We sell home appliances under our own brand in Australia and New Zealand, and a contract manufacturer builds them for us.
We need a robot vacuum and mop with a dock that empties and charges it, for flats and family homes where nobody wants to handle dust every day.

1. Volume is 60,000 sets a year. Working units should be built and tested on separate benches before final assembly.
2. The robot must pass under furniture with 95 mm of clear height, and between chair legs 400 mm apart.
3. It vacuums hard floors and short carpet, reaches dirt along walls, and damp-mops hard floors in the same run with at least 0.3 L of water on board.
4. It runs on 14.4 V and is rated at 45 W. One charge must cover 80 m² of open floor at full power.
5. It maps the rooms itself, notices what it touches, and never drives down a stair.
6. It crosses door sills of 12 mm.
7. It holds at least 0.2 L of dirt. The dock empties it without hands and takes at least ten full loads, which the owner throws away without loose dust.
8. The dock takes no more than 300 mm of width and, with the robot parked, 550 mm of depth. It is no higher than 400 mm with everything shut.
9. The dock runs on 230 V with a plug to AS/NZS 3112, and works unattended in a living room.
10. Robot and dock together weigh no more than 6 kg without water.
11. Owners clear hair from the brushes without tools. The robot's battery can be changed without opening its body.

# The design

**What the brief loads onto the machine**

1. **Weight on the tyres.** I allow 2.85 kg for the dry robot. With 0.3 kg of water and 0.1 kg of dirt it weighs about 32 N, so a tyre carries up to 16 N when the caster is nearly unloaded.

2. **Pace.** A 2.6 Ah pack holds 14.4 × 2.6 = 37 Wh, or 50 minutes at 45 W. A 155 mm roller with a fifth of overlap cleans lanes of 124 mm. 80 m² is then 645 m of driving, which needs 0.22 m/s. I choose 0.3 m/s.

**Staying under 95 mm**

3. **A fixed laser in the nose.** A turret on the roof sees all round, but even 15 mm of it on an 82 mm body makes 97 mm. A fixed laser behind an oval opening in the bumper keeps the top flat. The price is that the robot must turn to look around.

4. **A flat stack.** The battery stands in the front half under the main board. The fan lies flat behind it, and the bin slides in from the rear. The highest points are the buttons, at 82.4 mm.

**Grip, sills and a full tank**

5. **Swinging wheels.** Rigid wheels lose the floor as soon as the belly rests on a sill. Each 70 mm wheel therefore hangs on a 55 mm arm that can drop 26 mm. At ride height the arm rests on its upper stop. The spring pulls 8.4 N at a lever of 37 mm, which gives about 5.6 N at the tyre; the stop carries the rest.

6. **Drive.** A wheel climbing a 12 mm edge has a lever of √(35² − 23²) = 26 mm, so it needs 16 N × 0.026 m = 0.42 N m. The drive gives 0.6 N m peak and 0.2 N m rated. Four spur stages make 64:1 and 82 rpm, which is 0.3 m/s. On the last pinion the peak is 0.6 / 0.0136 = 44 N, or about 30 MPa in acetal teeth 6 mm wide. The output runs in a 688 ball bearing.

7. **Sloped leading faces.** The caster fork rises at 38° from 5 to 15 mm above the floor. The mop plate's front leans at 45°.

8. **Nose weight.** Water sits far behind the axle. A steel bar of 66 × 16 × 16 mm, about 130 g, lies 108 mm ahead of the centre to help hold the caster down.

**Lifting the dirt**

9. **Floating roller.** A fixed roller either misses hard floor or digs into carpet. Roller, motor and guard form a deck on two pivots that floats 4 mm, with bristles reaching 2 mm into the floor at its lower stop. A 12 W motor drives the roller through 8:1 at 1,200 rpm.

10. **Side brush.** Its three arms sweep about 74 mm round a hub near the right front edge, so the tips pass the bumper. The hub leans 5° forward and outward, which presses the leading tips down. A screw would call for a tool whenever hair is cleared, so the hub's soft web snaps over a knob on the shaft and pulls off by the arms. The knob is 4 mm wide and the web's hole 3 mm, which leaves (4 − 3) / 2 = 0.5 mm of hold all round.

11. **Fan.** A 60 mm impeller at 25,000 rpm has a tip speed of 79 m/s. At 0.6 × 1.2 × 79² I expect about 4.5 kPa, to be tested.

12. **One drawer for dirt and water.** The dust chamber below the filter is about 137 × 61 × 30 mm, or 0.25 L. The tank wraps round it: 72 cm² × 5.4 cm, less the belly's slope, leaves about 0.35 L. A pump feeds eight 1 mm holes above the pad.

**Emptying through the floor**

13. **Port underneath.** A port in the robot's back would have to cross the water tank. A sprung flap in the bin's floor opens straight into the ramp.

14. **Over the seal, then down onto it.** A robot sliding across a foam seal would tear it. Raised tracks carry the tyres at 22 mm, then end in a vee that lets the robot down to 16 mm. The bin's skirt then squeezes the 5 mm seal by 1.3 mm. Rails hold the tyres within 1.5 mm sideways.

15. **Bag and mains fan.** A bagless dock would release loose dust when emptied, so a 3 L bag takes it. The robot's own fan is too weak to clear the bin. A 900 W mains motor turns an 88 mm rotor at 32,000 rpm: 1.2 × 147² gives up to about 26 kPa.

16. **The chamber's floor.** That vacuum pushes up on about 280 cm² of floor, outside the fan's seal and the riser, with some 730 N, and would bow the floor off the seal. A ring and ten spokes, 1.2 mm thick and 10 mm deep, stiffen it.

**Making 60,000 sets**

- Shells, frames and ducts are injection moulded, mostly with 2 to 2.4 mm walls and 0.6° of draft. They need bosses, bearing seats and catches that formed sheet can't give.
- Chassis, battery door and both fan housings are PC-ABS V0. The dock's base, lower body and collar, which surround the mains parts, are ABS V0. So are its shell, top frame, grey band, bag holder and lid, as plain ABS round a bag of dust could feed a fire. Most other shells are ABS; bin and windows are PC.
- Gears are moulded acetal; two slides in the mould form the knob on the side brush's shaft. The side brush and roller gear cases are PA6, which runs well against acetal.
- Tyres and side brush are TPE, moulded over their inserts. The roller core is moulded, drilled and tufted.
- Foam, felt and sheet-rubber parts are die cut. Contacts and bumper leaves are stamped. The riser is sawn PVC tube.
- Bought: motors, battery, laser, sensors, microswitches, pump, filter, bag, bearings, magnets and screws.

**Leads**

- The wheel motors lie on their arms' pivots, so their plugs move only about 8 mm as the arms swing. Leads to the upper housing lie in loops, so it can be held 110 mm above the chassis while they are plugged in.
- The pump runs on 5 V and the side brush on 14.4 V. The pump alone has a 1.5 mm pitch plug, so the two can't be swapped.

**Assembly and service**

1. Build wheel arms, roller deck, side drive, fan, bin and dock tower on their own benches.
2. Fit charging plates, caster and cliff sensors to the chassis, then wheel modules, roller deck, inlet frame, nose weight and side drive.
3. Add fan, pump, switches, laser and main board.
4. Slide in the bin, then plug in and close the upper housing; fit bumper, battery, top plate, roller guard, side brush and mop.
5. Fit the dock's ramp with channel cover, seal, contacts and board. Plug in the tower, screw it down, and add bag and lid.
6. In service, the roller guard unclips, the side brush pulls off, the bag lifts out by its tab, and eight screws open the ramp's channel to clear a clog.

**Verdict on each need**

1. Separate benches: met for building the units of step 1; their bench tests must still be laid down. Line rate: to be tested.
2. Height and width: met, 82.4 mm high and 335 mm across the bumper's lip, or about 340 mm with the side brush's bristles, against limits of 95 and 400 mm.
3. Pick-up, edges and mopping: to be tested. Water: about 0.35 L as drawn, to be checked again with the lifting mop. Carpet and mopping in one run: missed, as the pad doesn't lift and the mop plate must come off before carpet. A motor must lift plate and pad when a sensor finds carpet; the stroke has to be worked out. Only 2.7 mm is free under the bin, so tank and dust chamber lose room to the lift, and must still hold 0.3 L and 0.2 L.
4. Voltage: met. 80 m²: met on paper, about 110 m² before turns and obstacles. 45 W: to be tested. The shafts give 33 W at rated torque, and motor losses could take the total near 50 W, so the controller reads the pack's current and slows the fan to hold 45 W. Taking 5 W from the fan's 28 W costs about 12% of its pressure.
5. Mapping, touch and stairs: to be tested. A fixed laser, a bumper with 4 mm of travel and four cliff sensors serve them. All four lie ahead of the axle, so the robot may reverse only over floor it has just crossed, or needs a rear sensor.
6. Sills of 12 mm: to be tested. Torque suffices, but the tyre's lugs must hook the edge, as plain friction would have to exceed 1.1. If they slip, they must be deepened or the wheels enlarged. The guard hangs 4.5 mm and the bin's skirt 6 mm above the floor, so the tail must slide over. The skirt's upright front can catch a narrow sill behind the wheels, and needs a slope. Spring force also falls as a wheel drops.
7. Dirt: 0.25 L as drawn, to be checked again with the lifting mop. Ten loads: met by volume, 3 / 0.25 = 12. How full bin and bag get before their inlets clog, and emptying in one go: to be tested. So is disposal without loose dust, for which the bag's pull tab shuts its inlet.
8. Dock: met, 255 mm wide, about 482 mm deep with the robot parked, and 336.5 mm high, where 300, 550 and 400 mm are allowed.
9. Supply and plug: met, 900 / 230 = 3.9 A on a 7.5 A plug to AS/NZS 3112. Unattended safety: to be tested to AS/NZS 60335, with double insulation, as the plug has no earth pin. The shells round the mains parts and the bag are ABS V0, which costs more per kilogram than plain ABS.
10. Mass: not shown. The estimate, 2.85 + 2.6 = 5.45 kg, is within a tenth of the 6 kg limit, and the mop's lift adds to it. All parts must be added up, and lightened if they exceed it.
11. Hair: neither brush needs tools, as the roller's guard unclips and the side brush has no screw. The force that frees each is to be tested, and so is the side brush's grip on carpet. Battery: met, through a door with two screws.

The fan's seal under the chamber floor is the dock's weak spot: it has only 1.9 mm of squeeze to lose. The ribbed floor's rise under 730 N must be worked out before release, and the ribs deepened if it uses that up. With a full tank the robot balances close to its axle, so the caster is lightly loaded. The mop's lift adds weight behind the axle, and the nose weight must be checked with it.

The model you get with this text still has the fixed mop. It holds up release, because it falls short of your brief.

design.py (build123d, millimetres) builds the pieces and their assembly, and ends with product, the parts list, where each made piece names the folder of its shop programs. Its other words: bodies: what moves as one, the first standing still; joins: how the copies of a body hold; joints: a tree, each at 0 in the pose drawn; flexible: thin and springy; stops: copies that meet at the end of a range; couples: gears, screws, belts and cables; followers: pushed along until they touch; rolls: how it runs on the floor; springs: their two ends; cables: drawn only; order: each copy with the way it comes from, and how far; show: about six seconds of the product at work; along: threaded on before the wire is fixed; bends: pressed aside as the other moves; limbs: a latch, tab or flap that bends as part of its piece; yearly: how many are made in a year; spec: the ratings, loads, sizes and flows of such a product; drives: what moves each axis. Part 1 of 5:

FILE: design.py
"""Robot vacuum and mop with a fixed front laser, and its auto-empty dock.

The robot drives toward -y and its left is +x. Its heights count from the floor in service, where the caster carries it.
 The dock's sizes count from the middle of its tower."""
from functools import cache
from math import acos, asin, atan2, cos, degrees, dist, hypot, pi, radians, sin, sqrt, tan

from build123d import *


def both(x, y):
    return [(x, y), (-x, y)]


def polar(angle, r, about=(0, 0)):
    return (about[0] + r * cos(radians(angle)), about[1] + r * sin(radians(angle)))


def rim(angle, r):
    """A place on the robot's plan; the angle counts from straight ahead toward the left."""
    return polar(angle - 90, r)


def crossing(a, ra, b, rb):
    """Where two circles cross, to the right of the line from a to b."""
    d = dist(a, b)
    return polar(degrees(atan2(b[1] - a[1], b[0] - a[0]) - acos((ra**2 + d**2 - rb**2) / (2 * ra * d))), ra, a)


def centres(stage):
    module, pinion, wheel = stage
    return module * (pinion + wheel) / 2


def tip(stage):
    """The room that a stage's wheel takes."""
    return stage[0] * (stage[2] / 2 + 1)


def ratio(stages):
    return stages[0][2] / stages[0][1] * ratio(stages[1:]) if stages else 1


def phases(stages, shafts):
    """The angle of each shaft at which its teeth lie in mesh, from the motor on."""
    angles = [0]
    for (_, pinion, wheel), a, b in zip(stages, shafts, shafts[1:]):
        line = degrees(atan2(b[1] - a[1], b[0] - a[0]))
        angles.append(line + 180 - 180 / wheel + (line - angles[-1]) * pinion / wheel)
    return angles


# Moulding and fastening
WALL, DRAFT = 2, 0.6
TONGUE = 1.5  # locates welded halves
PLAY = 0.25  # running fit between mouldings
PRESS, SEAT_PRESS, GLUE = 0.04, 0.1, 0.06
SHAFT_FLAT, FLAT_L = 0.4, 4.2  # the flat on a motor's shaft, which carries its pinion
SMALL, LARGE = 2.6, 3  # thread-forming screws
SMALL_LENGTH, LARGE_LENGTH = 8, 10
EAR, EAR_D = 2.5, 8  # lug under a screw head
WELL_D, TOWER_D = 6.6, 10  # screw wells
BACKLASH, SHIFT = 0.1, 0.3  # gear teeth
PIN_D = 2

# Body
R, TOP = 165, 82
DROP = 13
BELLY, BELLY_R, BELLY_SLOPE = 11, 136, 28
FLOOR = BELLY + WALL
SEAM = 33  # between chassis and upper housing
DECK, LEDGE = 78, 79.8
INNER_R, REAR_Y = 157.5, 44  # the body steps in behind the bumper
EDGE = 2.5  # chamfer round the top
PLATE_R, TAPE = 150.5, 0.05
TOWERS, TOWER_TOP = both(62, -122) + both(146, 2) + both(118, 84), 60
VENTS, VENT_W, VENT_Y = [x * side for x in (100, 105, 110, 115) for side in (1, -1)], 2, (55, 72)

# Buttons
ISLAND_W, ISLAND_L, ISLAND_R, ISLAND_Y = 21.5, 58, 9, -78
BUTTON_D, BUTTON_PITCH = 11, 27
BUTTONS = [(0, ISLAND_Y + way * BUTTON_PITCH / 2) for way in (1, -1)]
KEYPAD_W, KEYPAD_L, PLUNGER_D, KEY_GAP = 17, 45, 4, 0.2
KEY_BOARD_W, KEY_BOARD_L, KEY_BOARD_TOP, KEY_SWITCH = 40, 50, 74.5, 1.5
KEY_SCREWS = both(14.5, ISLAND_Y)
PCB = 1.6

# Bumper
BUMPER_END, BUMPER_TRAVEL, BUMPER_WALL = 28, 4, 3.2
LIP_R, LIP_LOW, LIP_HIGH = 167.5, 27, 33
BROW_R, BROW_Y = 158, 3  # inner edge of the bumper's top
CROWN_W, CROWN_H = 1.2, 0.5  # a fine rim runs round it
BAND_LOW, BAND_HIGH, BAND, BAND_END, BAND_FLANK, BAND_GAP = 35, 69, 1.5, -8, 0.15, 0.15
LASER_W, LASER_H, LASER_Z = 31, 13, 53.5
STRIP_PROFILE = [(166.5, LIP_LOW), (163.5, 20), (156, 16)]
STRIP_BOSSES, STRIP_BOSS_D, STRIP_BOSS_TOP = [rim(a, 158.8) for a in (-72, -40, 40, 72)], 6.4, 39
HOOK_X, HOOK_L, HOOK_LOW = 147, 4, 16  # the strip's ends hook into the chassis
BUMPER_SIDE, BUMPER_YAW = 2.5, 0.5  # a blow on the flank slides a hook up its ramp and trips that side's switch alone
LEAF_T, LEAF_W, LEAF_FOOT, LEAF_BEND = 0.25, 8, 10, 1.8
LEAF_SEAT, LEAF_Y, LEAF_Z = (30, -143), -148.5, 32
LEAF_KNEE, LEAF_SET, LEAF_ARM, LEAF_PRELOAD = 39, 5, 21.5, 4  # the blade is made so many degrees further forward than it sits

# Sensors and small units
MICRO_L, MICRO_W, MICRO_H, MICRO_PEGS, MICRO_REACH = 12.8, 6.5, 5.8, both(3.25, -1.5), 7
MICRO_PRESS, LEVER_HELD = 2.5, 2  # a lever trips after 1.6 at its tip, and bottoms after 3.5
LEVER_ROOT, LEVER_TIP, LEVER_T = -4.5, 7, 0.25
LEVER_SWING = degrees(atan2(MICRO_REACH - LEVER_T - MICRO_W / 2, LEVER_TIP - LEVER_ROOT))
BUMP_ANGLE, BUMP_R, BUMP_Z = 31, 154.2, 44
CLIFFS, CLIFF_L, CLIFF_W, CLIFF_EAR, CLIFF_Z = [(18, 143), (-18, 143), (81, 148), (-81, 148)], 16, 8, 13, 27
EYES, EYE_R, EYE_Z = (15, -15, -52), 150, 60  # two dock receivers and the wall sensor
EYE_W, EYE_D, EYE_H, EYE_EAR = 12, 10, 12, 9.5
LASER_BOX, LASER_Y, LASER_SEATS = (40, 22, 20), -143, both(28, -131)
LASER_LOW = LASER_Z - LASER_BOX[2] / 2
CHARGE_AT, CHARGE_L, CHARGE_W, CHARGE_T, CHARGE_TAB, CHARGE_TAB_H = both(40, -114), 20, 15, 0.4, 5, 7
CHARGE_BARB, CHARGE_BARB_Z, CHARGE_BARB_H = 0.35, 2.2, 2.5  # the tabs hook over the floor
PUMP_AT, PUMP_Z, PUMP_EARS, PUMP_SIZE = (-122, 62), 28, 10.5, (34, 13, 14)
PUMP_NIPPLES = [(5, 0), (13, -3.2), (13, 3.2)]  # inlet and two outlets
NOZZLES, NOZZLE_TOP = both(98.5, 104.2), 26
SPEAKER_AT, SPEAKER_D, SPEAKER_H = (108, 62), 20, 5
ROCKER_ANGLE, ROCKER_W, ROCKER_H, ROCKER_SUNK, ROCKER_SILL = 114, 19, 12.7, 5, 1.5  # it lies in a recess, clear of furniture

# Battery and main board
PACK, PACK_Y = (70, 37, 37), -75.5  # four 18650 cells
PACK_ROOM, PACK_ROOF = (70.4, 37.2), 52
DOOR, DOOR_SCREWS = (100, 45), both(45, PACK_Y)
PACK_LEAD = (22, -60.5)  # the lead plugs into the pack, and has the slack to draw it out through the door
WEIGHT, WEIGHT_Y, WEIGHT_LOW = (66, 16, 16), -108, 29.5  # it keeps the caster down against a full tank
WEIGHT_SCREWS = both(26, WEIGHT_Y)
BOARD_Z, BOARD_X, BOARD_FRONT, BOARD_REAR, BOARD_CORNER, BOARD_NOTCH = 61.5, 76, -122, -56, (44, -96), -84
BOARD_SCREWS = both(33, -66) + both(33, -89)
BOARD_RESTS = both(66, -58) + both(30, -119) + [(70, -92)]
BOARD_SLANT = degrees(atan2(BOARD_CORNER[1] - BOARD_FRONT, BOARD_X - BOARD_CORNER[0]))
SOCKETS = {  # the middle of each mouth on the main board's edge, and the way it faces
    **{name: (x, BOARD_REAR, 90) for name, x in (("right drop", -70), ("pump", -61), ("right cliff", -51), ("fan", -21), ("buttons", -8), ("bin switch", 2), ("speaker", 11),
                                                 ("roller", 21), ("battery", 45), ("power switch", 57), ("left drop", 70))},
    **{name: (x, BOARD_FRONT, -90) for name, x in (("front right cliff", -38.6), ("right eye", -29), ("left eye", 28.5), ("laser", 37.8))},
    **{name: (*polar(BOARD_SLANT, along, (BOARD_CORNER[0], BOARD_FRONT)), BOARD_SLANT - 90) for name, along in (("front left cliff", 12), ("left bumper", 22), ("charging", 31))},
    "left wheel": (BOARD_X, -73, 0), "left cliff": (BOARD_X, -87, 0), "right wheel": (-BOARD_X, -73, 180),
    "side brush": (-BOARD_CORNER[0], -97, 180), "right bumper": (-BOARD_CORNER[0], -108, 180), "wall eye": (-58, BOARD_NOTCH, -90),
}
KEY_SOCKET = (14.5, KEY_BOARD_L / 2 - 0.6, 90)

# Wheel modules: sizes for the left one
WHEEL_D, WHEEL_W, WHEEL_X = 70, 17, 98
RIM_D, LUGS, LUG_H, GROOVE, SHOULDER = 61, 18, 2.2, 1.4, 1.6
PIVOT_Y, PIVOT_Z, ARM_L, WHEEL_TRAVEL = -55, 32, 55, 26
ARM_UP, ARM_POSE, ARM_DOWN = (degrees(asin((WHEEL_D / 2 - drop - PIVOT_Z) / ARM_L)) for drop in (0, DROP, WHEEL_TRAVEL))
WHEEL_STAGES = [(0.5, 12, 36), (0.5, 14, 38), (0.6, 14, 42), (0.8, 13, 34)]  # module, pinion, wheel: 64 to 1
WHEEL_LEVELS = [(3.5, 6.5), (7, 10), (10.5, 14.5), (4, 10)]
FIRST_SHAFT, THIRD_SHAFT = polar(45, centres(WHEEL_STAGES[0])), polar(155, centres(WHEEL_STAGES[3]), (ARM_L, 0))
WHEEL_SHAFTS = [(0, 0), FIRST_SHAFT, crossing(FIRST_SHAFT, centres(WHEEL_STAGES[1]), THIRD_SHAFT, centres(WHEEL_STAGES[2])), THIRD_SHAFT, (ARM_L, 0)]
ARM_X, ARM_FLOOR, ARM_RIM, ARM_COVER, ARM_HUB_R = 116, 3, 15, 2.5, 15.2
ARM_SCREWS = [(18, -12.2), (38, -13), (17.5, 20)]
GEAR_ROOM = 0.8 + WALL
JOURNAL_D, TRUNNION_D, PIVOT_PLAY = 27.4, 7, 0.3
FINGER_R, FINGER_ROOT, FINGER_TIP, SPRING_EYE = 38, 6, 4, 3  # the spring hooks through an eye in the finger, and one in the anchor
FINGER_TAPER = degrees(asin((FINGER_ROOT - FINGER_TIP) / FINGER_R))
SPRING_ENDS = [(ARM_X + ARM_FLOOR / 2, PIVOT_Y + FINGER_TIP, PIVOT_Z + FINGER_R), (130, 22, PIVOT_Z + FINGER_R)]
ANCHOR_T, ANCHOR_L = 2.6, 13
BEARING_D, BEARING_BORE, BEARING_W, BEARING_AT = 16, 8, 5, -4  # ball bearing 688
AXLE_FLATS, AXLE_END, STUB_D = 6, -14, 5
WELL = (95.4, 135.3, -71, 37.5)  # inside of the wheel housing
WELL_EARS = [(88.5, -30), (142.5, 17), (112, 44.5)]
ROOF = PIVOT_Z + THIRD_SHAFT[0] * sin(radians(ARM_UP)) + THIRD_SHAFT[1] * cos(radians(ARM_UP)) + tip(WHEEL_STAGES[2]) + GEAR_ROOM
FINGER_LEAN = radians(ARM_POSE - ARM_DOWN - FINGER_TAPER)  # of its rear edge at the lower stop
SLOT_END = PIVOT_Y + (ROOF + WALL - PIVOT_Z) * tan(FINGER_LEAN) + FINGER_ROOT / cos(FINGER_LEAN)
DROP_SWITCH = (111, -37.9)
WHEEL_SPRING_D, WHEEL_SPRING_WIRE = 6, 0.7  # 8.4 N at ride height give 5.6 N at a tyre that carries 10
WHEEL_SPRING_L = round(dist(*SPRING_ENDS) - 0.8, 1)

# Motors: can, length, front boss, shaft, shaft length, screw circle, screw
WHEEL_MOTOR = (24.4, 30.8, 6.4, 2, 7, 17, 3)
SIDE_MOTOR = (24.4, 18.3, 6.4, 2, 6, 17, 2)
ROLLER_MOTOR = (27.7, 38, 10, 2.3, 11.2, 16, 2.5)
FAN_MOTOR = (28, 18, 8, 3, 10, 19, 2)

# Caster
CASTER_Y, CASTER_TRAIL, CASTER_R, CASTER_LOW = -125, 5, 19.5, 5
BARREL_D, BARREL_END_D, BARREL_L = 18, 12, 23
FORK_TOP, BUSH_TOP, STEM_D, STEM_LOW, CASTER_AXLE_D, CASTER_AXLE_L = 27, 38, 4, 21, 3, 32
FORK_RAMP, FORK_RAMP_Y = 38, -6.4  # the fork's leading side slopes up from the roller, so that it rides onto a sill

# Side brush
BRUSH_AT, BRUSH_TILT, BRUSH_LEAN, BRUSH_POSE, BRUSH_ARMS = (-99, -98), 5, -40, -80, 3  # it leans forward and outward
BRUSH_HUB_R, BRUSH_LOW, BRUSH_ARM_W = 11, -13, 4.6  # heights count from the gear case's underside
BRUSH_BEND = [(17, -11), (31, -13.6), (45, -19.6)]  # middle line of an arm
TUFT_SLOPE, TUFT_L, TUFT_D, TUFT_END_D = 15, 29.5, 2.4, 7.5  # the tips sweep past the bumper; they lie as the floor bends them
TUFT_SLEEVE = 4
DISH = [(24, 17.6), (48, BELLY)]  # the belly is dished over the arms
SIDE_Z, SIDE_RIM, SIDE_COVER = 24, 12.5, 2.5
SIDE_STAGES = [(0.5, 12, 44)] * 3  # 49 to 1
SIDE_LEVELS = [(9.5, 12), (6.5, 9), (3.5, 6)]
SIDE_SHAFTS = [(n * centres(SIDE_STAGES[0]), 0) for n in (3, 2, 1, 0)]
SIDE_SCREWS, SIDE_EARS = [(7, -15.2), (38, 15.2)], [(24, 19), (24, -19)]
SIDE_SHAFT_D, SIDE_SQUARE = 7, 4.8
SIDE_KNOB = (2.9, 4)  # neck and head; the soft brush snaps over it

# Roller
# It is drawn on its lower stop, where the bristles reach 2 into the floor; the deck floats 4 up from there
ROLLER_Y, ROLLER_Z, ROLLER_D, ROLLER_X = 24, 18, 40, (-82, 73)
FLOAT_PIVOT, FLOAT_ANGLE, FLOAT_X, FLOAT_ARM, FLOAT_PIN = (-42, 33), 3.5, 58, 2.4, 4
FLOAT_R, FLOAT_GAP = 95, 0.3  # the throat's mouth is curved about the pivot, and slides on the inlet frame
FLOAT_SCREWS, FLOAT_SEAT = both(FLOAT_X + 5.5, FLOAT_PIVOT[0] + 4.7), FLOAT_PIVOT[1] + FLOAT_PIN / 2 + 0.15  # their wide heads keep the pins in
CORE_D, CORE_HEX, ROWS, ROW_TWIST = 20, 10, 4, 70
ROW_TUFTS, ROW_PITCH, ROW_HOLE, ROW_HOLE_DEPTH = 12, 12.4, 3, 2.8
TROUGH_R, TROUGH_LOW, TROUGH_X = 21.5, 6.5, (-84.5, 74)
CAP_W, CAP_L, CAP_PIN, CAP_BUSH = 12, 5, 3, (6, 4)
MOUTH_Y, INLET_X, INLET_Z, SILL_DROP, THROAT_WALL = 55.5, (39, 32), (25, 41), 2, 2.3  # half widths below and above
FRAME_X, FRAME_SCREWS, FRAME_SEAT = 46, both(51, 54), 22
FRAME_STOP = FLOAT_PIVOT[1] + FLOAT_R * sin(asin((INLET_Z[1] + THROAT_WALL - FLOAT_PIVOT[1]) / FLOAT_R) + radians(FLOAT_ANGLE)) + 0.05
ROLLER_STAGES, ROLLER_LEVELS = [(0.8, 11, 46), (0.8, 13, 25)], [(8, 11), (3, 7.5)]  # 8 to 1
ROLLER_SHAFTS = [polar(130, r) for r in (centres(ROLLER_STAGES[0]) + centres(ROLLER_STAGES[1]), centres(ROLLER_STAGES[1]), 0)]
DRIVE_X, DRIVE_FLOOR, DRIVE_RIM, DRIVE_PIN = TROUGH_X[1] + WALL, 2.5, 11.5, 3
DRIVE_JOURNAL, DRIVE_BEARING, DRIVE_BEARING_W = 12, 18, 4  # ball bearing 6701
DRIVE_LUGS = [(-24, 8), (-4, 25.5)]
DRIVE_SCREWS = [polar(40, 23, ROLLER_SHAFTS[1]), polar(220, 23, ROLLER_SHAFTS[1]), polar(130, 14.5, ROLLER_SHAFTS[0])]
GUARD_HALF, GUARD_MOUTH, SNAP_W, SNAP_Z, SNAP_LEDGE, BARB = 26, 17, 10, ROLLER_Z, TROUGH_R + WALL + 0.9, 0.7
SNAP_X = (28, 63)  # in front and behind
BLADE_T, BLADE_LOW = 0.8, -1.5

# Fan
FAN_AT, IMPELLER_D, BLADES, FAN_EYE = (-36, -14), 60, 11, 28
VOLUTE_R, VOLUTE_GROWTH, EXHAUST_W, EXHAUST_L = 33, 4, 18, 36
SCROLL_LOW, SCROLL_TOP, DUCT_TOP, DUCT_X = 46, 58, 70, 47
FAN_EARS, MOUNT_T = [(2, -26), (-71, -45), (-84, -12)], 1.5
DUCT_Y, GASKET = 55.2, 4  # the latched bin squeezes both gaskets by 1.1

# Bin and tank
BIN_X, BIN_Y, BIN_LOW, BIN_RIM, BIN_WALL = 92.2, 58, 13.2, 69, 1.8
BAY_X, RAIL_X, BIN_OUT = BIN_X + 0.3, 87, 120
DUST_X, DUST_REAR, FILTER_Z, FILTER_H = 70, 124, 45, 10
OUTLETS, OUTLET_W, OUTLET_Z = (-30, 0, 30), 27, (60, 67)
LATCH_X, LATCH_Y, LATCH_LOW, LATCH_FLOOR, LATCH_TRAVEL, LATCH_BUTTON = 11, (148, 161), 57, 46, 3, 8
LATCH_SPRING_AT, LATCH_SPRING_D, LATCH_SPRING_WIRE = (0, 153.8), 6, 0.5
LATCH_SPRING_L = BIN_RIM - WALL - LATCH_FLOOR
BIN_HINGE, BIN_KNUCKLE, BIN_LID_OPEN, KNUCKLE_R = (56, 73.5), (62, 68), 98, 2.5
FILL_AT, FILL_D = (52, 141), 16
INLET_FLAP_T, INLET_FLAP_OPEN = 0.5, 70
PORT_X, PORT_HALF, PORT_Y = -51.5, 16, (66.5, 84)
FLAP_HINGE, FLAP_KNUCKLE, FLAP_LUG, FLAP_T, FLAP_OPEN = (89, 10.6), (12.8, 17.8), (18, 25), 1.6, 60  # hinged behind, so that the dirt falls toward the dock's tower
SKIRT_Y, SKIRT_LOW, SKIRT_WALL = (58.8, 94.5), 6, 1.5  # round the flap; it bears on the dock's seal
VALVE_X, VALVE_Z, VALVE_D = -81, 20, 6
BIN_SWITCH, BIN_STOP = (76, 53.9, 30), (89, 18)
MOP_R, MOP_Y, MOP_PAD, MOP_TOP, MOP_OFF = 147, 96.5, 4, 10.5, 10
MOP_X, MOP_PAD_X, MOP_PORT_GAP = 108, 92, 13  # the pad passes between the dock's wheel tracks
GUTTER_W, GUTTER_Y, GUTTER_HOLES, GUTTER_PITCH, GUTTER_HOLE = 4, 119, 8, 22, 1  # each stroke of the pump floods it, and the small holes share the water out
MOP_BOW = 6  # the plate's front wall leans so far forward, at 45 degrees, and rides over a sill
MOP_PRESS = 1  # the pad stands proud of caster and wheels, so that it bears on the floor
MAGNETS, MAGNET_D, MAGNET_H, MAGNET_Z = both(45, 131), 6, 3, 14.7

# Dock
DOCK_Y, DOCK_W, DOCK_D, DOCK_R, DOCK_H, DOCK_DRAFT = 490, 255, 160, 70, 335, 0.8
DOCK_WALL, DOCK_EDGE, BEAD, BEAD_H = 2.4, 3, 1, 4
COLLAR_LOW, RING_LOW, RING_HIGH = 102, 141.5, 152.5
PEEP_D, PEEP_Z, SLIT_W, RING_STEP = 3, 114.5, 2, 0.3
FOOT_W, FOOT_FRONT, FOOT_REAR, FOOT_RADII = 243, -58, 74, (40, 64)  # the grey lower body
PANEL_X, PANEL_Z, PANEL_T = (26, 76), (24, 101), 1.2
LID_INSET, LID_TOP, LID_T, NOTCH_W, NOTCH_D, NOTCH_BLEND = 12.5, 336.5, 2.2, 33, 14, 5
LID_HINGE_R, LID_GAP, LID_DRAFT, HINGE_PIN, HINGE_PIN_L, HINGE_PRESS = 3.5, 0.8, 3, 3, 32, 0.03
LID_HINGE = (DOCK_D / 2 - LID_INSET + LID_HINGE_R, LID_TOP - LID_HINGE_R)
LID_KNUCKLE, HINGE_HALF, HINGE_EAR, HINGE_MIDDLE = (11, 31), 39, 4, 3.4  # two wide arms, each between two cheeks of the hinge block
LID_REST, REST_W = (4.2, 3.3), 4.2  # the edge of the block's bar behind the hinge, on which the open lid lies
LID_OPEN = degrees(atan2(*LID_REST) + acos(LID_HINGE_R / hypot(*LID_REST)))
HINGE_SCREWS = both(HINGE_HALF + 4.5, LID_HINGE[0]) + [(0, LID_HINGE[0])]
LID_RIBS = [side * (LID_KNUCKLE[0] + 1 + 6 * n) for n in range(4) for side in (1, -1)]
RECESS, HATCH, HATCH_RADII, LID_SEAL_W = 324, (-109, 64, 61), (52, 14), 6
LID_MAGNET, LID_MAGNET_Z = (78, -45), RECESS + MAGNET_H  # 9 N hold the lid against 2 N from its seal and switch
RAMP_X, RAMP_FRONT, RAMP_FLAT, RAMP_TOP, RAMP_LOW = 124, -390, -303, 19, 1
PARKED, PARK_Z = FOOT_FRONT - LIP_R - 1, 16  # the middle of the docked robot, and the level of its wheels and caster
# Raised tracks carry the robot's underside over the port, and end in a vee that lets its skirt down onto the seal
TRACK_X, TRACK_CREST, TRACK_TOP, VEE_ANGLE = 95, -312, 22, 20
RAIL_H, RAIL_PLAY, RAIL_MOUTH, RAIL_NECK = 3, 1.5, 4.5, -335  # rails funnel the tyres in
DISH_AT, DISH_R = (0, PARKED - CASTER_Y - CASTER_TRAIL), (13, 25)  # for the caster
DOCK_PORT, DOCK_PORT_SIZE = (-PORT_X, PARKED - sum(SKIRT_Y) / 2), (42, 28)
PORT_LAND, PORT_SEAL_W, PORT_SEAL_H = PARK_Z + 2.3, 6.5, 5  # the bin's skirt squeezes the seal by 1.3
KERB_TOP, KERB_W, KERB_SLOPE = PARK_Z + SKIRT_LOW - 0.7, 1.8, 30  # a hard rim guards the seal
CHANNEL = [(28, -319), (80, -319), (80, -205), (108, -170), (108, 14), (98, 24), (70, 24), (58, 12), (58, -158), (28, -196)]
CHANNEL_LOW, COVER_SEAT = 3, 6.5  # the cover unscrews, so that a clog can be cleared
COVER_SCREWS = [(x, y) for xs, ys in (((21, 87), (-275, -210)), ((51, 115), (-145, -20))) for x in xs for y in ys]
DOCK_FEET = both(106, -322) + [(-106, -120), (5, -180)] + both(60, 48)
CONTACTS, CONTACT_T, CONTACT_W, CONTACT_BEND = both(CHARGE_AT[0][0], -80), 0.4, 10, 1.2
CONTACT_LEGS, CONTACT_ANGLES, HUMP_TOP = (26, 18.5, 13), (60, -95), 25  # a docked robot presses the crest down by 2
DOCK_TOWERS, DOCK_TOWER_TOP = [(-100, -25), (30, -47), (-84, 40), (84, 42)], 75
COLLAR_SCREWS = [(-72, -42), (68, -42), (-58, 52), (58, 52)]
SHELL_SCREWS, SHELL_FLOOR = [(-80, -22), (44, -39.5), (-80, 22), (44, 41)], 166  # a driver reaches them through the hatch
FLOOR_RIBS, FLOOR_RIB_T, FLOOR_RIB_H, FLOOR_RING_D = 10, 1.2, 10, 112  # a ring and spokes keep the chamber's floor on the fan's seal under suction
VENT_X, SCREENS = (69, 104), [(-65.5, 22), (65.5, 42)]  # the exhaust leaves at the rear corners, and two walls screen the mains board from its slots
RISER_AT, RISER_D, RISER_WALL, RISER_TOP = (86, 0), 35, 1.5, 266
TURBINE_AT, TURBINE_D, TURBINE_H, TURBINE_TOP, TURBINE_FRAME, TURBINE_L, TURBINE_EYE = (-10, -6), 100, 36, 155, 70, 72, 36
POD_R, POD_LOW_R, POD_STEP, POD_SEAM, POD_CUSHION, TURBINE_KEY = 55, 41, 110, 133, 4.5, 1.8
POD_EARS = [polar(a, POD_R + 5, TURBINE_AT) for a in (60, 180, 300)]
POD_LOW, POD_TOP = TURBINE_TOP - TURBINE_H - TURBINE_L - POD_CUSHION - DOCK_WALL, TURBINE_TOP + POD_CUSHION + DOCK_WALL
BAG_INLET_Z, BAG_INLET_D, CARD, CARD_TAB, HOLDER_X = 288, 32, (1.8, 64), (40, 333), HATCH[1]
BAG_Z, BAG_GAP = (174, 326), 5  # the bag lifts straight out of the hatch, and swells to 3 litres in use
HOLDER_SCREWS = [(RISER_AT[0], side * 26) for side in (1, -1)]
DOCK_BOARD, DOCK_BOARD_AT = (110, 64), (-5, 60, 33)
DOCK_SOCKETS = {"mains": (-40, -25), "motor": (-40, 25), "contacts": (46, -26), "left beacon": (46, -17), "right beacon": (46, -8), "lamp": (46, 1), "status": (46, 10),
                "bag switch": (46, 18), "lid switch": (46, 26)}  # upright on the board
BEACONS, BEACON_Z = both(51, FOOT_FRONT + 9), 76
CORD_AT, CORD_D, COIL_AT = (0, RAMP_TOP + 8), 6.5, (0, 222)
BAG_SWITCH, LID_SWITCH = (HOLDER_X + 4.9, CARD[1] / 2 + MICRO_REACH - MICRO_PRESS, 304), (84, 12)


# Sketches and features that many pieces share


def disc(d, *spots):
    with BuildSketch() as sketch:
        with Locations(*(spots or [(0, 0)])):
            Circle(d / 2)
    return sketch.sketch


def rect(x0, x1, y0, y1, r=0):
    with BuildSketch() as sketch:
        with Locations(((x0 + x1) / 2, (y0 + y1) / 2)):
            Rectangle(abs(x1 - x0), abs(y1 - y0))
        if r:
            fillet(sketch.vertices(), r)
    return sketch.sketch


def oblong(w, h, at=(0, 0), r=0):
    return rect(at[0] - w / 2, at[0] + w / 2, at[1] - h / 2, at[1] + h / 2, r)


def polygon(*points):
    turning = sum(a[0] * b[1] - a[1] * b[0] for a, b in zip(points, points[1:] + points[:1]))
    with BuildSketch() as sketch:
        Polygon(*(points if turning > 0 else points[::-1]), align=None)
    return sketch.sketch


def hexagon(across_flats):
    return polygon(*(polar(60 * n, across_flats / sqrt(3)) for n in range(6)))


def belt(*circles):
    """The outline of a belt laid round circles (centre, radius), which are listed anticlockwise."""
    pairs = list(zip(circles, circles[1:] + circles[:1]))
    normals = [degrees(atan2(b[1] - a[1], b[0] - a[0]) - acos((ra - rb) / dist(a, b))) for (a, ra), (b, rb) in pairs]
    with BuildSketch() as sketch:
        with BuildLine():
            for n, ((a, ra), (b, rb)) in enumerate(pairs):
                wrap = (normals[n] - normals[n - 1]) % 360
                ThreePointArc(*(polar(normals[n - 1] + wrap * t, ra, a) for t in (0, 0.5, 1)))
                Line(polar(normals[n], ra, a), polar(normals[n], rb, b))
        make_face()
    return sketch.sketch


def slot(a, b, d):
    return belt((a, d / 2), (b, d / 2))


def teeth(module, count, shift):
    """A spur gear of 20 degrees pressure angle with a tooth on +x."""
    pitch, pressure = module * count / 2, radians(20)
    base, root, top = pitch * cos(pressure), pitch - module * (1.25 - shift), pitch + module * (0.95 + shift)
    half = (module * (pi / 2 + 2 * shift * tan(pressure)) - BACKLASH / 2) / (2 * pitch) + tan(pressure) - pressure
    start = max(base, root)
    flank = [(r, degrees(half - tan(acos(base / r)) + acos(base / r))) for r in (start, (start + top) / 2, top)]
    outline = []
    for n in range(count):
        rise, fall = ([polar(360 * n / count + side * a, r) for r, a in flank[::-side]] for side in (-1, 1))
        feet = [polar(360 * (n + k) / count + side * flank[0][1], root) for k, side in ((0, -1), (0, 1), (1, -1))]
        lines = [(feet[0], rise[0]), (rise[2], fall[0]), (fall[2], feet[1]), (feet[1], feet[2])]
        outline += [Edge.make_three_point_arc(*rise), Edge.make_three_point_arc(*fall), *(Edge.make_line(a, b) for a, b in lines if dist(a, b) > 0.001)]
    face = Face(Wire(outline))
    return face if face.normal_at().Z > 0 else -face


def prism(sketch, z0, z1, draft=DRAFT, on=Plane.XY):
    """The sketch, true to size at z0, extruded to z1 and narrowing that way by the draft."""
    start = on.offset(z0)
    way = start.z_dir * (1 if z1 > z0 else -1)
    with BuildPart() as part:
        for face in (start * sketch).faces():
            body = extrude(face, amount=abs(z1 - z0), dir=way, mode=Mode.PRIVATE).solid()
            sides = [f for f in body.faces() if abs(f.normal_at().dot(way)) < 0.5]
            add(body.draft(sides, Plane(start.origin, z_dir=way), draft) if draft else body)
    return part.part


def turned(*profile):
    """A profile of (radius, height) revolved about z."""
    with BuildPart() as part:
        revolve(Plane.XZ * polygon(*profile), Axis.Z)
    return part.part


def pad(*args, **kwargs):
    add(prism(*args, **kwargs))


def pocket(*args, **kwargs):
    add(prism(*args, **kwargs), mode=Mode.SUBTRACT)


def rib(sketch, top, root, above=None):
    """A feature that is true to size at its top and grows toward its root, which stays out of the solid named."""
    body = prism(sketch, top, root, -DRAFT)
    add(body - above if above else body)


def bosses(spots, top, root, screw=SMALL, cored_from=None):
    """Bosses with pilot holes for thread-forming screws; tall ones are cored out from behind."""
    way = 1 if top > root else -1
    depth = min(3.2 * screw, abs(top - root) - 0.2)
    rib(disc(2.2 * screw, *spots), top, root)
    pilots(spots, top, top - way * depth, screw)
    if cored_from is not None:
        pocket(disc(1.2 * screw, *spots), top - way * (depth + WALL), cored_from, -DRAFT)


def pilots(spots, mouth, end, screw=SMALL, on=Plane.XY):
    pocket(disc(0.8 * screw, *spots), mouth, end, on=on)


def holes(spots, z0, z1, screw=SMALL):
    pocket(disc(screw + 0.4, *spots), z0, z1, 0)


def tower_bores(spots, top, mouth):
    """The inside of towers in which a screw is driven from below into the boss that sits in their top."""
    with BuildPart() as part:
        pad(disc(2.2 * LARGE + 0.4, *spots), top, top + 2, -5)
        pad(disc(LARGE + 0.4, *spots), top - EAR, top, 0)
        rib(disc(WELL_D, *spots), top - EAR, mouth)
    return part.part


def switch_pegs(place):
    add(place * prism(disc(PIN_D - GLUE, *MICRO_PEGS), 0, 3, 0))


def switch_post(place, root):
    """A blade with two pegs that a microswitch is glued onto."""
    flat = Pos(0, 0, -place.position.Z) * place
    rib(flat * oblong(MICRO_L - 2, 2.4, (0, MICRO_PEGS[0][1])), place.position.Z, root)
    switch_pegs(place)


def facing(angle, r, z=0):
    """A place on the robot's rim whose y axis looks outward."""
    return Pos(*rim(angle, r), z) * Rot(0, 0, angle + 180)


def spot(place, x=0, y=0, z=0):
    return tuple((place * Pos(x, y, z)).position)


def mirrored(part, plane):
    with BuildPart() as other:
        add(mirror(part, plane, mode=Mode.PRIVATE))
    return other.part


FAR = 400
ALONG_X = Plane.YZ  # sketch x, y lie along y, z
ALONG_Y = Plane.XZ  # sketch x, y lie along x, z; the depth counts toward -y
FLIP = Rot(180, 0, 0)

# Places
ROBOT, DOCK = Pos(0, 0, DROP), Pos(0, DOCK_Y, 0)
ARMS = [Location(ALONG_X.offset(side * ARM_X)) * Pos(PIVOT_Y, PIVOT_Z) * Rot(0, 0, ARM_POSE) for side in (1, -1)]
SIDE_DRIVE = Pos(*BRUSH_AT, SIDE_Z) * Rot(0, 0, BRUSH_LEAN) * Rot(BRUSH_TILT, 0, 0) * Rot(0, 0, -BRUSH_LEAN)
ROLLER_DRIVE = Location(ALONG_X.offset(DRIVE_X)) * Pos(ROLLER_Y, ROLLER_Z)
CASTER = Pos(0, CASTER_Y)
CLIFF_PLACES = [facing(angle, r, CLIFF_Z) * Rot(0, 0, 180 * ((angle > 0) == (abs(angle) < 45))) for angle, r in CLIFFS]
CLIFF_SEATS = [spot(place, CLIFF_EAR)[:2] for place in CLIFF_PLACES]
EYE_PLACES = [facing(angle, EYE_R, EYE_Z) for angle in EYES]
EYE_SEATS = [rim(angle, EYE_R - EYE_EAR) for angle in EYES]
BEACON_PLACES = [Pos(x, y, BEACON_Z) * Rot(0, 0, 180) for x, y in BEACONS]
BEACON_SEATS = [(x, y + EYE_EAR) for x, y in BEACONS]
BUMP_PLACES = [facing(side * BUMP_ANGLE, BUMP_R, BUMP_Z) for side in (1, -1)]
DROP_PLACE = Pos(*DROP_SWITCH, ROOF + WALL) * Rot(0, 0, 180)
BIN_SWITCH_PLACE = Pos(*BIN_SWITCH)
BAG_SWITCH_PLACE = Pos(*BAG_SWITCH) * Rot(0, 0, 180)
LID_SWITCH_PLACE = Pos(*LID_SWITCH, RECESS) * Rot(0, 0, 180)
ROCKER_PLACE = facing(ROCKER_ANGLE, R - ROCKER_SUNK, SEAM + ROCKER_SILL)
SIDE_SEATS = [spot(SIDE_DRIVE, x, y) for x, y in SIDE_EARS]
PUMP_SEATS = [(PUMP_AT[0], PUMP_AT[1] + way * PUMP_EARS) for way in (1, -1)]
COUPLING_AT = (VALVE_X, BIN_Y - 3.5)
SNAPS = [Pos(side * x, ROLLER_Y) * Rot(0, 0, turn) for x, turn in zip(SNAP_X, (180, 0)) for side in (1, -1)]


# Body


def body_plan(inset):
    return disc(2 * (INNER_R - inset)) + (disc(2 * (R - inset)) & rect(-FAR, FAR, REAR_Y + inset, FAR))


@cache
def underside(inset):
    """All that lies below the belly, or below a surface that far inside it."""
    knee, rise = BELLY_R - inset * tan(radians(BELLY_SLOPE / 2)), 45 * tan(radians(BELLY_SLOPE))
    with BuildPart() as part:
        add(turned((0, 0), (knee + 45, 0), (knee + 45, BELLY + inset + rise), (knee, BELLY + inset), (0, BELLY + inset)))
        (r0, z0), (r1, z1) = DISH
        add(Pos(*BRUSH_AT, inset) * turned((0, 1), (2 * r1 - r0, 1), (2 * r1 - r0, 2 * z1 - z0), (r0, z0), (0, z0)))
    return part.part


def tub(inset):
    return prism(body_plan(inset), SEAM, BELLY - 1) - underside(inset)


def well_plan(grow=0.0, side=1):
    return rect(side * (WELL[0] - grow), side * (WELL[1] + grow), WELL[2] - grow, WELL[3] + grow, 1.2 + grow)


def pivot_seats(side):
    """The split bearings of a suspension arm."""
    at = (PIVOT_Y, PIVOT_Z)
    return [prism(disc(JOURNAL_D + PIVOT_PLAY, at), side * (WELL[0] - 3), side * (WELL[0] + 3), 0, ALONG_X),
            prism(disc(TRUNNION_D + PIVOT_PLAY, at), side * (WELL[1] - 1), side * (WELL[1] + 3), 0, ALONG_X)]


def boss_ways(z0, z1):
    """Room for the bumper's bosses over its travel."""
    r = STRIP_BOSS_D / 2 + 0.6
    return [prism(rect(x - r - BUMPER_SIDE, x + r + BUMPER_SIDE, y - 16, y + r + BUMPER_TRAVEL + 0.3, r), z0, z1) for x, y in STRIP_BOSSES]


def chassis_notches():
    """Notches in the rim for the bumper, and the bin's bay."""
    x, front, rear = HOOK_X - PLAY, BUMPER_END - HOOK_L, BUMPER_END + BUMPER_TRAVEL
    ramps = [(R, front), (x, front), (x - BUMPER_SIDE, front + BUMPER_SIDE), (x - BUMPER_SIDE, BUMPER_END + BUMPER_SIDE), (x - 2 * PLAY, rear), (R, rear)]
    hooks = [prism(polygon(*((side * u, v) for u, v in ramps)), HOOK_LOW, SEAM + 1, -DRAFT) for side in (1, -1)]
    bay = prism(rect(-BAY_X, BAY_X, BIN_Y - 0.5, R + 5), FLOOR, SEAM + 1, -DRAFT)
    return [*boss_ways(SEAM + 1, BELLY + 4), *hooks, bay]


def roller_opening(grow=0.0):
    half, end = GUARD_HALF + 0.9 + grow, WELL[0] - 2.4 + grow
    catches = [place * rect(-SNAP_W / 2 - 3 - grow, SNAP_W / 2 + 3 + grow, 0, half + 1.7) for place in SNAPS[2:]]
    return rect(-end, end, ROLLER_Y - half, ROLLER_Y + half - 1) + rect(DRIVE_X - 1 - grow, end, -10 - grow, ROLLER_Y) + catches


def chassis_walls():
    """Walls round the bin's bay, the wheels, the roller, the battery and the caster."""
    pack_at, caster = (0, PACK_Y), (0, CASTER_Y)
    with BuildPart() as part:
        for side in (1, -1):
            rib(rect(side * (BAY_X - 1), side * (BAY_X + WALL + 0.2), BIN_Y, R) & disc(2 * R - WALL), SEAM, BELLY)
            rib(well_plan(WALL, side) + disc(3.6, (side * (WELL[1] + WALL), WELL[2] - 0.5)), PIVOT_Z, BELLY)
        rib(roller_opening(1.6), SNAP_Z, BELLY)
        rib(oblong(PACK_ROOM[0] + 2 * WALL, PACK_ROOM[1] + 2 * WALL, pack_at, 4), PACK_ROOF + WALL, BELLY)
        rib(oblong(DOOR[0] + 2 * WALL, DOOR[1] + 2 * WALL, pack_at, 6), FLOOR + WALL, BELLY)
        rib(disc(2 * (CASTER_R + 0.8 + WALL), caster), FORK_TOP + WALL, BELLY)
        rib(disc(STEM_D + 2 * WALL, caster), BUSH_TOP, FORK_TOP)
        rib(disc(2.2 * SMALL, *BOARD_SCREWS), BOARD_Z, PACK_ROOF + WALL)
    return part.part


CHASSIS_BOSSES = [  # places, height, screw
    ([at for ear in WELL_EARS for at in both(*ear)], PIVOT_Z, LARGE), (FRAME_SCREWS, FRAME_SEAT, SMALL), (FLOAT_SCREWS, FLOAT_SEAT, LARGE), (WEIGHT_SCREWS, WEIGHT_LOW, LARGE),
    (LASER_SEATS, LASER_LOW, SMALL),
    (both(*LEAF_SEAT), LEAF_Z, SMALL), (CLIFF_SEATS, CLIFF_Z, SMALL), (FAN_EARS, SCROLL_LOW - MOUNT_T, SMALL), (PUMP_SEATS, PUMP_Z, SMALL),
    *(([seat[:2]], seat[2], SMALL) for seat in SIDE_SEATS)]


def chassis_posts():
    """Bosses, towers and rests that carry the units."""
    with BuildPart() as part:
        for spots, top, screw in CHASSIS_BOSSES:
            rib(disc(2.2 * screw, *spots), top, BELLY)
        rib(disc(2.2 * SMALL, *DOOR_SCREWS), FLOOR + 8.5, BELLY)
        rib(disc(TOWER_D, *TOWERS), TOWER_TOP + 1.5, BELLY)
        rib(Sketch() + [oblong(8, 1.4, at) for at in BOARD_RESTS], BOARD_Z, BELLY)
        rib(Sketch() + [oblong(6, 1.4, (x, y + 4.9)) for x, y in both(*LEAF_SEAT)], LEAF_Z + 1.5, BELLY)
        for place in (*BUMP_PLACES, BIN_SWITCH_PLACE):
            switch_post(place, BELLY)
        rib(Sketch() + [rect(side * (FLOAT_X + 0.5), side * (FLOAT_X + 3.6), FLOAT_PIVOT[0] - 4.5, FLOAT_SCREWS[0][1]) for side in (1, -1)], FLOAT_SEAT, BELLY)
        rib(disc(7, COUPLING_AT), VALVE_Z - 3, BELLY)
        rib(facing(ROCKER_ANGLE, R - ROCKER_SUNK) * oblong(ROCKER_W - 0.4, 1.4, (0, -1.1)), SEAM + ROCKER_SILL, BELLY)
        rib(disc(3.6, *NOZZLES), NOZZLE_TOP, BELLY)
        rib(disc(SPEAKER_D + 3, SPEAKER_AT) - disc(SPEAKER_D + 0.3, SPEAKER_AT), FLOOR + 2.5, BELLY)
    return part.part


def chassis_bores():
    """Pilot holes, the cores of tall bosses and the screw wells."""
    with BuildPart() as part:
        for spots, top, screw in CHASSIS_BOSSES:
            pad(disc(0.8 * screw, *spots), top, top - 2.7 * screw)
            if top > SNAP_Z + EAR_D:
                rib(disc(1.2 * screw, *spots), top - 2.7 * screw - WALL, BELLY - 1)
        pad(disc(0.8 * SMALL, *DOOR_SCREWS), FLOOR, FLOOR + 7.3)
        pad(disc(0.8 * SMALL, *BOARD_SCREWS), BOARD_Z, BOARD_Z - 7.3)
        add(tower_bores(TOWERS, TOWER_TOP, BELLY - 1))
        y, z = FLOAT_PIVOT
        half = (FLOAT_PIN + PIVOT_PLAY) / 2
        for side in (1, -1):  # open seats for the brush deck's pins
            pad(disc(2 * half, FLOAT_PIVOT) + rect(y - half, y + half, z, FLOAT_SEAT), side * FLOAT_X, side * (FLOAT_X + 10), 0, ALONG_X)
        pad(disc(3 + GLUE, COUPLING_AT), VALVE_Z - 3, FLOOR + 1, 0)
        rib(disc(1.4, *NOZZLES), NOZZLE_TOP, BELLY - 1)
        rib(disc(STEM_D + 0.15, (0, CASTER_Y)), FORK_TOP, BUSH_TOP)
    return part.part


def cliff_windows():
    return [place * prism(oblong(CLIFF_L + 0.6, CLIFF_W + 0.6, r=1), -4, BELLY - 1 - CLIFF_Z) for place in CLIFF_PLACES]


def wheel_wells():
    return [prism(well_plan(0, side), PIVOT_Z, BELLY - 1) for side in (1, -1)] + pivot_seats(1) + pivot_seats(-1)


def chassis_windows():
    """Openings for the roller, the bin, the side brush and the cliff sensors."""
    return [prism(roller_opening(), BELLY - 1, SNAP_Z, -DRAFT), prism(rect(-RAIL_X, RAIL_X, BIN_Y - 0.5, R), BELLY - 1, FLOOR, 0), prism(disc(15, BRUSH_AT), BELLY, SIDE_Z, 0), *cliff_windows()]


def chassis_openings():
    """What is open in the belly."""
    pack_at = (0, PACK_Y)
    with BuildPart() as part:
        rib(oblong(DOOR[0] + 0.6, DOOR[1] + 0.6, pack_at, 4.3), FLOOR, BELLY - 1)
        rib(oblong(*PACK_ROOM, pack_at, 2), PACK_ROOF, BELLY)
        pad(slot(PACK_LEAD, (PACK_LEAD[0] - 8, PACK_LEAD[1]), 6), PACK_ROOF, PACK_ROOF + WALL, 0)
        rib(disc(2 * (CASTER_R + 0.8), (0, CASTER_Y)), FORK_TOP, BELLY - 1)
        add(wheel_wells() + chassis_windows())
        pad(Sketch() + [rect(x - VENT_W / 2, x + VENT_W / 2, *VENT_Y, 0.9) for x in VENTS], BELLY - 1, FLOOR, 0)
        pad(Sketch() + [oblong(CHARGE_L + 0.4, CHARGE_W + 0.4, at) for at in CHARGE_AT], BELLY, BELLY + CHARGE_T, 0)
        for width, top in ((1, BELLY + 2 * CHARGE_T), (CHARGE_T + 0.1, FLOOR)):
            pad(Sketch() + [oblong(width, CHARGE_TAB + 0.1, (x + side * (CHARGE_L - width) / 2, y)) for x, y in CHARGE_AT for side in (1, -1)], BELLY, top, 0)
    return part.part


def make_chassis():
    with BuildPart() as part:
        add(tub(0))
        add(tub(WALL), mode=Mode.SUBTRACT)
        add(chassis_walls() - underside(WALL / 2))
        add(chassis_posts() - underside(WALL / 2))
        add(chassis_openings(), mode=Mode.SUBTRACT)
        add(chassis_notches(), mode=Mode.SUBTRACT)
        add(chassis_bores(), mode=Mode.SUBTRACT)
        rib(Sketch() + [rect(x - 0.7, x + 0.7, ROLLER_Y + GUARD_HALF + 0.7, y) for x, y in both(BIN_STOP[0], BIN_Y + 0.1)], BIN_STOP[1] - 0.5, FLOOR - 0.5)  # the bin's stops
    return part.part


def housing_notches():
    """Openings in the skirt: the bin's bay, the sensors, the bumper's bosses and the power switch."""
    bay = prism(rect(-BAY_X, BAY_X, BIN_Y - 1, R + 5), DECK, SEAM - 1, -DRAFT)
    front = prism(rect(-88, 88, -R, -120), BAND_HIGH - 2, SEAM - 1, -DRAFT)
    wall_eye = facing(EYES[2], INNER_R) * prism(oblong(EYE_W + 2, 10), EYE_Z + 1, SEAM - 1, -DRAFT)
    recess = prism(rect(-ROCKER_W / 2 - 1.6, ROCKER_W / 2 + 1.6, 1, 9), ROCKER_H + 2, -ROCKER_SILL - 1, -DRAFT)
    rocker = ROCKER_PLACE * (recess + prism(oblong(ROCKER_W + 0.2, 8), ROCKER_H + 0.1, -ROCKER_SILL - 1, -DRAFT))
    return [bay, front, wall_eye, rocker, *boss_ways(SEAM - 1, STRIP_BOSS_TOP + 0.3)]

def make_upper_housing():
    shoulder = R - (TOP - SEAM) * tan(radians(DRAFT)) - EDGE
    with BuildPart() as part:
        pad(body_plan(0), SEAM, TOP)
        add(turned((shoulder, TOP), (shoulder + 2 * EDGE, TOP - 2 * EDGE), (shoulder + 2 * EDGE, TOP)), mode=Mode.SUBTRACT)
        pocket(disc(2 * PLATE_R + 0.6) + rect(-FAR, FAR, -FAR, REAR_Y + 0.6), LEDGE, TOP + 1, 0)
        # Inside
        pocket(body_plan(WALL), SEAM, DECK)
        bay_walls = [oblong(WALL + 2, FAR, (side * (BAY_X + WALL / 2), 0)) for side in (1, -1)]
        over_rocker = facing(ROCKER_ANGLE, R - ROCKER_SUNK) * oblong(ROCKER_W + 10, 20)
        pocket(((disc(2 * LATCH_Y[1] - 1) - disc(2 * (PLATE_R + WALL + 0.3))) & rect(-FAR, FAR, REAR_Y + 4, FAR)) - bay_walls - over_rocker, DECK, TOP - WALL, 0)
        for side in (1, -1):
            rib(rect(side * (BAY_X - 1), side * (BAY_X + WALL + 0.2), BIN_Y, R) & disc(2 * R - 3), SEAM, DECK + 1)
            rib(rect(side * 22, side * 140, -30, -28.8), DECK - 3, DECK + 1)
        rib(rect(-140, 140, 42, 43.2), DECK - 5, DECK + 1)
        half = ROCKER_W / 2 + 2.4
        niche = rect(-half - 1.4, half + 1.4, -WALL, ROCKER_SUNK - 1.8) - rect(-half, half, -0.2, ROCKER_SUNK)
        rib(facing(ROCKER_ANGLE, R - ROCKER_SUNK) * niche, SEAM, DECK + 1)
        add(housing_notches(), mode=Mode.SUBTRACT)
        rib(disc(2.2 * LARGE, *TOWERS), TOWER_TOP, DECK + 1)
        pilots(TOWERS, TOWER_TOP, DECK, LARGE)
        rib(disc(2.2 * SMALL, *EYE_SEATS), EYE_Z, DECK + 1)
        pilots(EYE_SEATS, EYE_Z, DECK)
        rib(disc(2.2 * SMALL, *KEY_SCREWS), KEY_BOARD_TOP, DECK + 1)
        pilots(KEY_SCREWS, KEY_BOARD_TOP, LEDGE + 1)
        pocket(disc(BUTTON_D + 1, *BUTTONS), DECK, LEDGE, 0)
    return part.part


def make_top_plate():
    with BuildPart() as part:
        with BuildSketch(Plane.XY.offset(LEDGE + TAPE)):
            Circle(PLATE_R)
            with Locations((0, ISLAND_Y)):
                RectangleRounded(ISLAND_W + 0.5, ISLAND_L + 0.5, ISLAND_R + 0.25, mode=Mode.SUBTRACT)
        extrude(amount=TOP - LEDGE)
        fillet(part.faces().sort_by(Axis.Z)[-1].outer_wire().edges(), 0.8)
    return part.part


def make_button_island():
    with BuildPart() as part:
        with BuildSketch(Plane.XY.offset(LEDGE + TAPE)):
            with Locations((0, ISLAND_Y)):
                RectangleRounded(ISLAND_W, ISLAND_L, ISLAND_R)
            with Locations(*BUTTONS):
                Circle(BUTTON_D / 2 + PLAY, mode=Mode.SUBTRACT)
        extrude(amount=TOP + 0.2 - LEDGE)
        chamfer(part.faces().sort_by(Axis.Z)[-1].outer_wire().edges(), 0.4)
    return part.part


def make_keypad():
    """Two silicone buttons on one web, which springs them back."""
    at = (0, ISLAND_Y)
    with BuildPart() as part:
        pad(oblong(KEYPAD_W, KEYPAD_L, at, 3), KEY_BOARD_TOP, DECK - 1)
        pocket(oblong(KEYPAD_W - 3, KEYPAD_L - 3, at, 1.5), KEY_BOARD_TOP, DECK - 1)
        pad(oblong(KEYPAD_W, KEYPAD_L, at, 3), DECK - 1, DECK, 0)
        pad(disc(BUTTON_D, *BUTTONS), DECK, TOP + 0.4)
        fillet(part.edges().group_by(Axis.Z)[-1], 0.5)
        pocket(disc(BUTTON_D - 3, *BUTTONS), DECK - 1, TOP - WALL)
        rib(disc(PLUNGER_D, *BUTTONS), KEY_BOARD_TOP + KEY_SWITCH + KEY_GAP, TOP - WALL)  # a plunger stands over each tact switch
    return part.part


def key_board_outline():
    return oblong(KEY_BOARD_W, KEY_BOARD_L, r=2) - disc(SMALL + 0.4, *[(x, y - ISLAND_Y) for x, y in KEY_SCREWS])


def make_button_board():
    with BuildPart() as part:
        extrude(key_board_outline(), amount=PCB)
    return part.part


def main_board_corners():
    """The right front corner is cut away for the side brush's motor."""
    x, y = BOARD_CORNER
    return [(x, BOARD_FRONT), (BOARD_X, y), (BOARD_X, BOARD_REAR), (-BOARD_X, BOARD_REAR), (-BOARD_X, BOARD_NOTCH), (-x - 2, BOARD_NOTCH), (-x, BOARD_NOTCH - 2), (-x, BOARD_FRONT)]


def make_main_board():
    with BuildPart() as part:
        extrude(polygon(*main_board_corners()), amount=PCB)
        holes(BOARD_SCREWS, 0, PCB)
    return part.part


def make_battery_door():
    with BuildPart() as part:
        pad(oblong(*DOOR, (0, PACK_Y), 4), FLOOR, BELLY)
        for x in (-24, 0, 24):
            pad(oblong(1.4, PACK[1] - 6, (x, PACK_Y)), FLOOR, FLOOR + 0.5, 0)
        pocket(disc(5.6, *DOOR_SCREWS), BELLY, BELLY + 0.6, 0)
        holes(DOOR_SCREWS, BELLY, FLOOR)
    return part.part


def make_nose_weight():
    length, w, h = WEIGHT
    with BuildPart() as part:
        pad(oblong(length, w), 0, h, 0)
        holes([(x, 0) for x, _ in WEIGHT_SCREWS], 0, h, LARGE)
    return part.part


def make_battery_pad():
    with BuildPart() as part:
        pad(oblong(56, 20, r=2), 0, 2, 0)
    return part.part


def tab_barbs(z):
    half = CHARGE_TAB / 2
    return polygon((-half - CHARGE_BARB, z), (half + CHARGE_BARB, z), (half, z + CHARGE_BARB_H), (-half, z + CHARGE_BARB_H))


def make_charging_plate():
    t, r = CHARGE_T, CHARGE_T
    with BuildPart() as part:
        with BuildSketch(Plane.XZ) as section:
            add(rect(-CHARGE_L / 2, CHARGE_L / 2, 0, 3 * CHARGE_TAB_H, r + t))
            add(rect(t - CHARGE_L / 2, CHARGE_L / 2 - t, t, 3 * CHARGE_TAB_H, r), mode=Mode.SUBTRACT)
            add(rect(-FAR, FAR, CHARGE_TAB_H, FAR), mode=Mode.SUBTRACT)
        extrude(amount=CHARGE_TAB / 2, both=True)
        pad(oblong(CHARGE_L - 2 * (r + t) - 1, CHARGE_W, r=1), 0, t, 0)
        for side in (1, -1):
            pad(tab_barbs(CHARGE_BARB_Z), side * (CHARGE_L / 2 - t), side * CHARGE_L / 2, 0, ALONG_X)
    return part.part


# Bumper


def bumper_r(z):
    """The bumper's outer radius at a height."""
    return R + 0.1 - (z - LIP_HIGH) * tan(radians(DRAFT))


def bumper_reach(inset=0.0):
    return prism(rect(-FAR, FAR, -FAR, BUMPER_END - inset), LIP_LOW, TOP + 1)


def band_section(gap, out, flank=BAND_FLANK):
    low, high = BAND_LOW + gap, BAND_HIGH - gap
    return turned((bumper_r(low) + out, low - out * flank / BAND), (bumper_r(high) + out, high + out * flank / BAND),
                  (bumper_r(high) - BAND + gap / 3, high - flank), (bumper_r(low) - BAND + gap / 3, low + flank))


def laser_oval(grow):
    half = (LASER_W - LASER_H) / 2
    return slot((-half, LASER_Z), (half, LASER_Z), LASER_H + 2 * grow)


def bumper_windows():
    """Openings behind the dark band, for the laser and the infrared eyes."""
    eyes = [prism(oblong(EYE_W * cos(radians(a)) + 2, EYE_H, (rim(a, R - 2)[0], EYE_Z - EYE_H / 2), 2), 80, R + 2, -1, ALONG_Y) for a in EYES]
    return [prism(laser_oval(-1.5), R - 8, R + 2, -2, ALONG_Y), *eyes]


def boss_cores():
    """The outer bosses meet the wall at a slant, and are cored out there."""
    return Sketch() + [slot((x, y - 5.3), (x, y - 8.3), 2.8) for x, y in (STRIP_BOSSES[0], STRIP_BOSSES[-1])]


def bumper_room():
    """The inside of the bumper, up to the underside of its top."""
    inside, under = lambda z: bumper_r(z) - BUMPER_WALL, LEDGE + 0.05
    return turned((0, LIP_LOW), (LIP_R - 2.6, LIP_LOW), (LIP_R - 2.7, LIP_HIGH - WALL), (inside(LIP_HIGH), LIP_HIGH - WALL), (inside(under), under), (PLATE_R + 2, under + 0.45), (0, under + 0.45))


def make_bumper():
    crown = TOP - EDGE
    with BuildPart() as part:
        add(turned((0, LIP_LOW), (LIP_R, LIP_LOW), (LIP_R - 0.1, LIP_HIGH - 0.6), (bumper_r(LIP_HIGH), LIP_HIGH + 0.4), (bumper_r(crown), crown), (bumper_r(crown) - EDGE, TOP), (0, TOP)))
        pocket(disc(2 * (bumper_r(crown) - EDGE - CROWN_W)), TOP, TOP - CROWN_H, 30)
        add(bumper_room(), mode=Mode.SUBTRACT)
        pocket(disc(2 * BROW_R, (0, BROW_Y)), LEDGE, TOP + 1, 0)
        # Bosses for the strip
        crest = turned((INNER_R - 5, LIP_LOW), (INNER_R - 5, STRIP_BOSS_TOP - 0.6), (R - 2, STRIP_BOSS_TOP), (R - 1.9, LIP_LOW))
        for x, y in STRIP_BOSSES:
            add(prism(slot((x, y), (x, y - 9), STRIP_BOSS_D), LIP_LOW, STRIP_BOSS_TOP, -DRAFT) & crest)
        pilots(STRIP_BOSSES, LIP_LOW, LIP_LOW + 9)
        pocket(boss_cores(), LIP_LOW, BAND_LOW - 0.5)
        add(band_section(0, 1) & prism(rect(-FAR, FAR, -FAR, BAND_END), 0, TOP, 0), mode=Mode.SUBTRACT)
        add(bumper_windows(), mode=Mode.SUBTRACT)
        add(bumper_reach(), mode=Mode.INTERSECT)
    return part.part


def laser_opening():
    return prism(laser_oval(-1.4), R - 2.4, R + 1, -30, ALONG_Y)


def make_bumper_band():
    with BuildPart() as part:
        add(band_section(BAND_GAP, 0))
        add(band_section(BAND_GAP, 0, 0) & prism(rect(-8, 8, -FAR, 0), 0, BAND_LOW + 1, 0))  # a flat land for the gate
        pocket(rect(-FAR, FAR, BAND_END - BAND_GAP, FAR), 0, TOP, 0)
        add(laser_opening(), mode=Mode.SUBTRACT)
    return part.part


def make_bumper_strip():
    (r0, z0), (r1, z1), (r2, z2) = STRIP_PROFILE
    shape = turned(*STRIP_PROFILE, (r2 - 12, z2), (r2 - 12, z0))
    with BuildPart() as part:
        add(turned(*STRIP_PROFILE, (r2 - 1, z2), (r2 - 1, z2 + 1.7), (r1 - 1.5, z1 + 1.4), (r0 - 2.1, z0)))
        # Screw pads and the hooks that end the bumper's travel
        for x, y in STRIP_BOSSES:
            add(prism(slot((x, y), (x, y - 9), STRIP_BOSS_D), LIP_LOW, z2, -DRAFT) & shape)
        for side in (1, -1):
            add(prism(rect(side * HOOK_X, side * LIP_R, BUMPER_END - HOOK_L, BUMPER_END + 1), HOOK_LOW, LIP_LOW) & shape)
        pocket(disc(5.2, *STRIP_BOSSES), LIP_LOW - EAR, z2 - 1, -DRAFT)
        holes(STRIP_BOSSES, LIP_LOW - EAR, LIP_LOW)
        pocket(boss_cores(), LIP_LOW, z1 + 1.6)
        add(prism(rect(-FAR, FAR, -FAR, BUMPER_END), z2, LIP_LOW + 1), mode=Mode.INTERSECT)
    return part.part
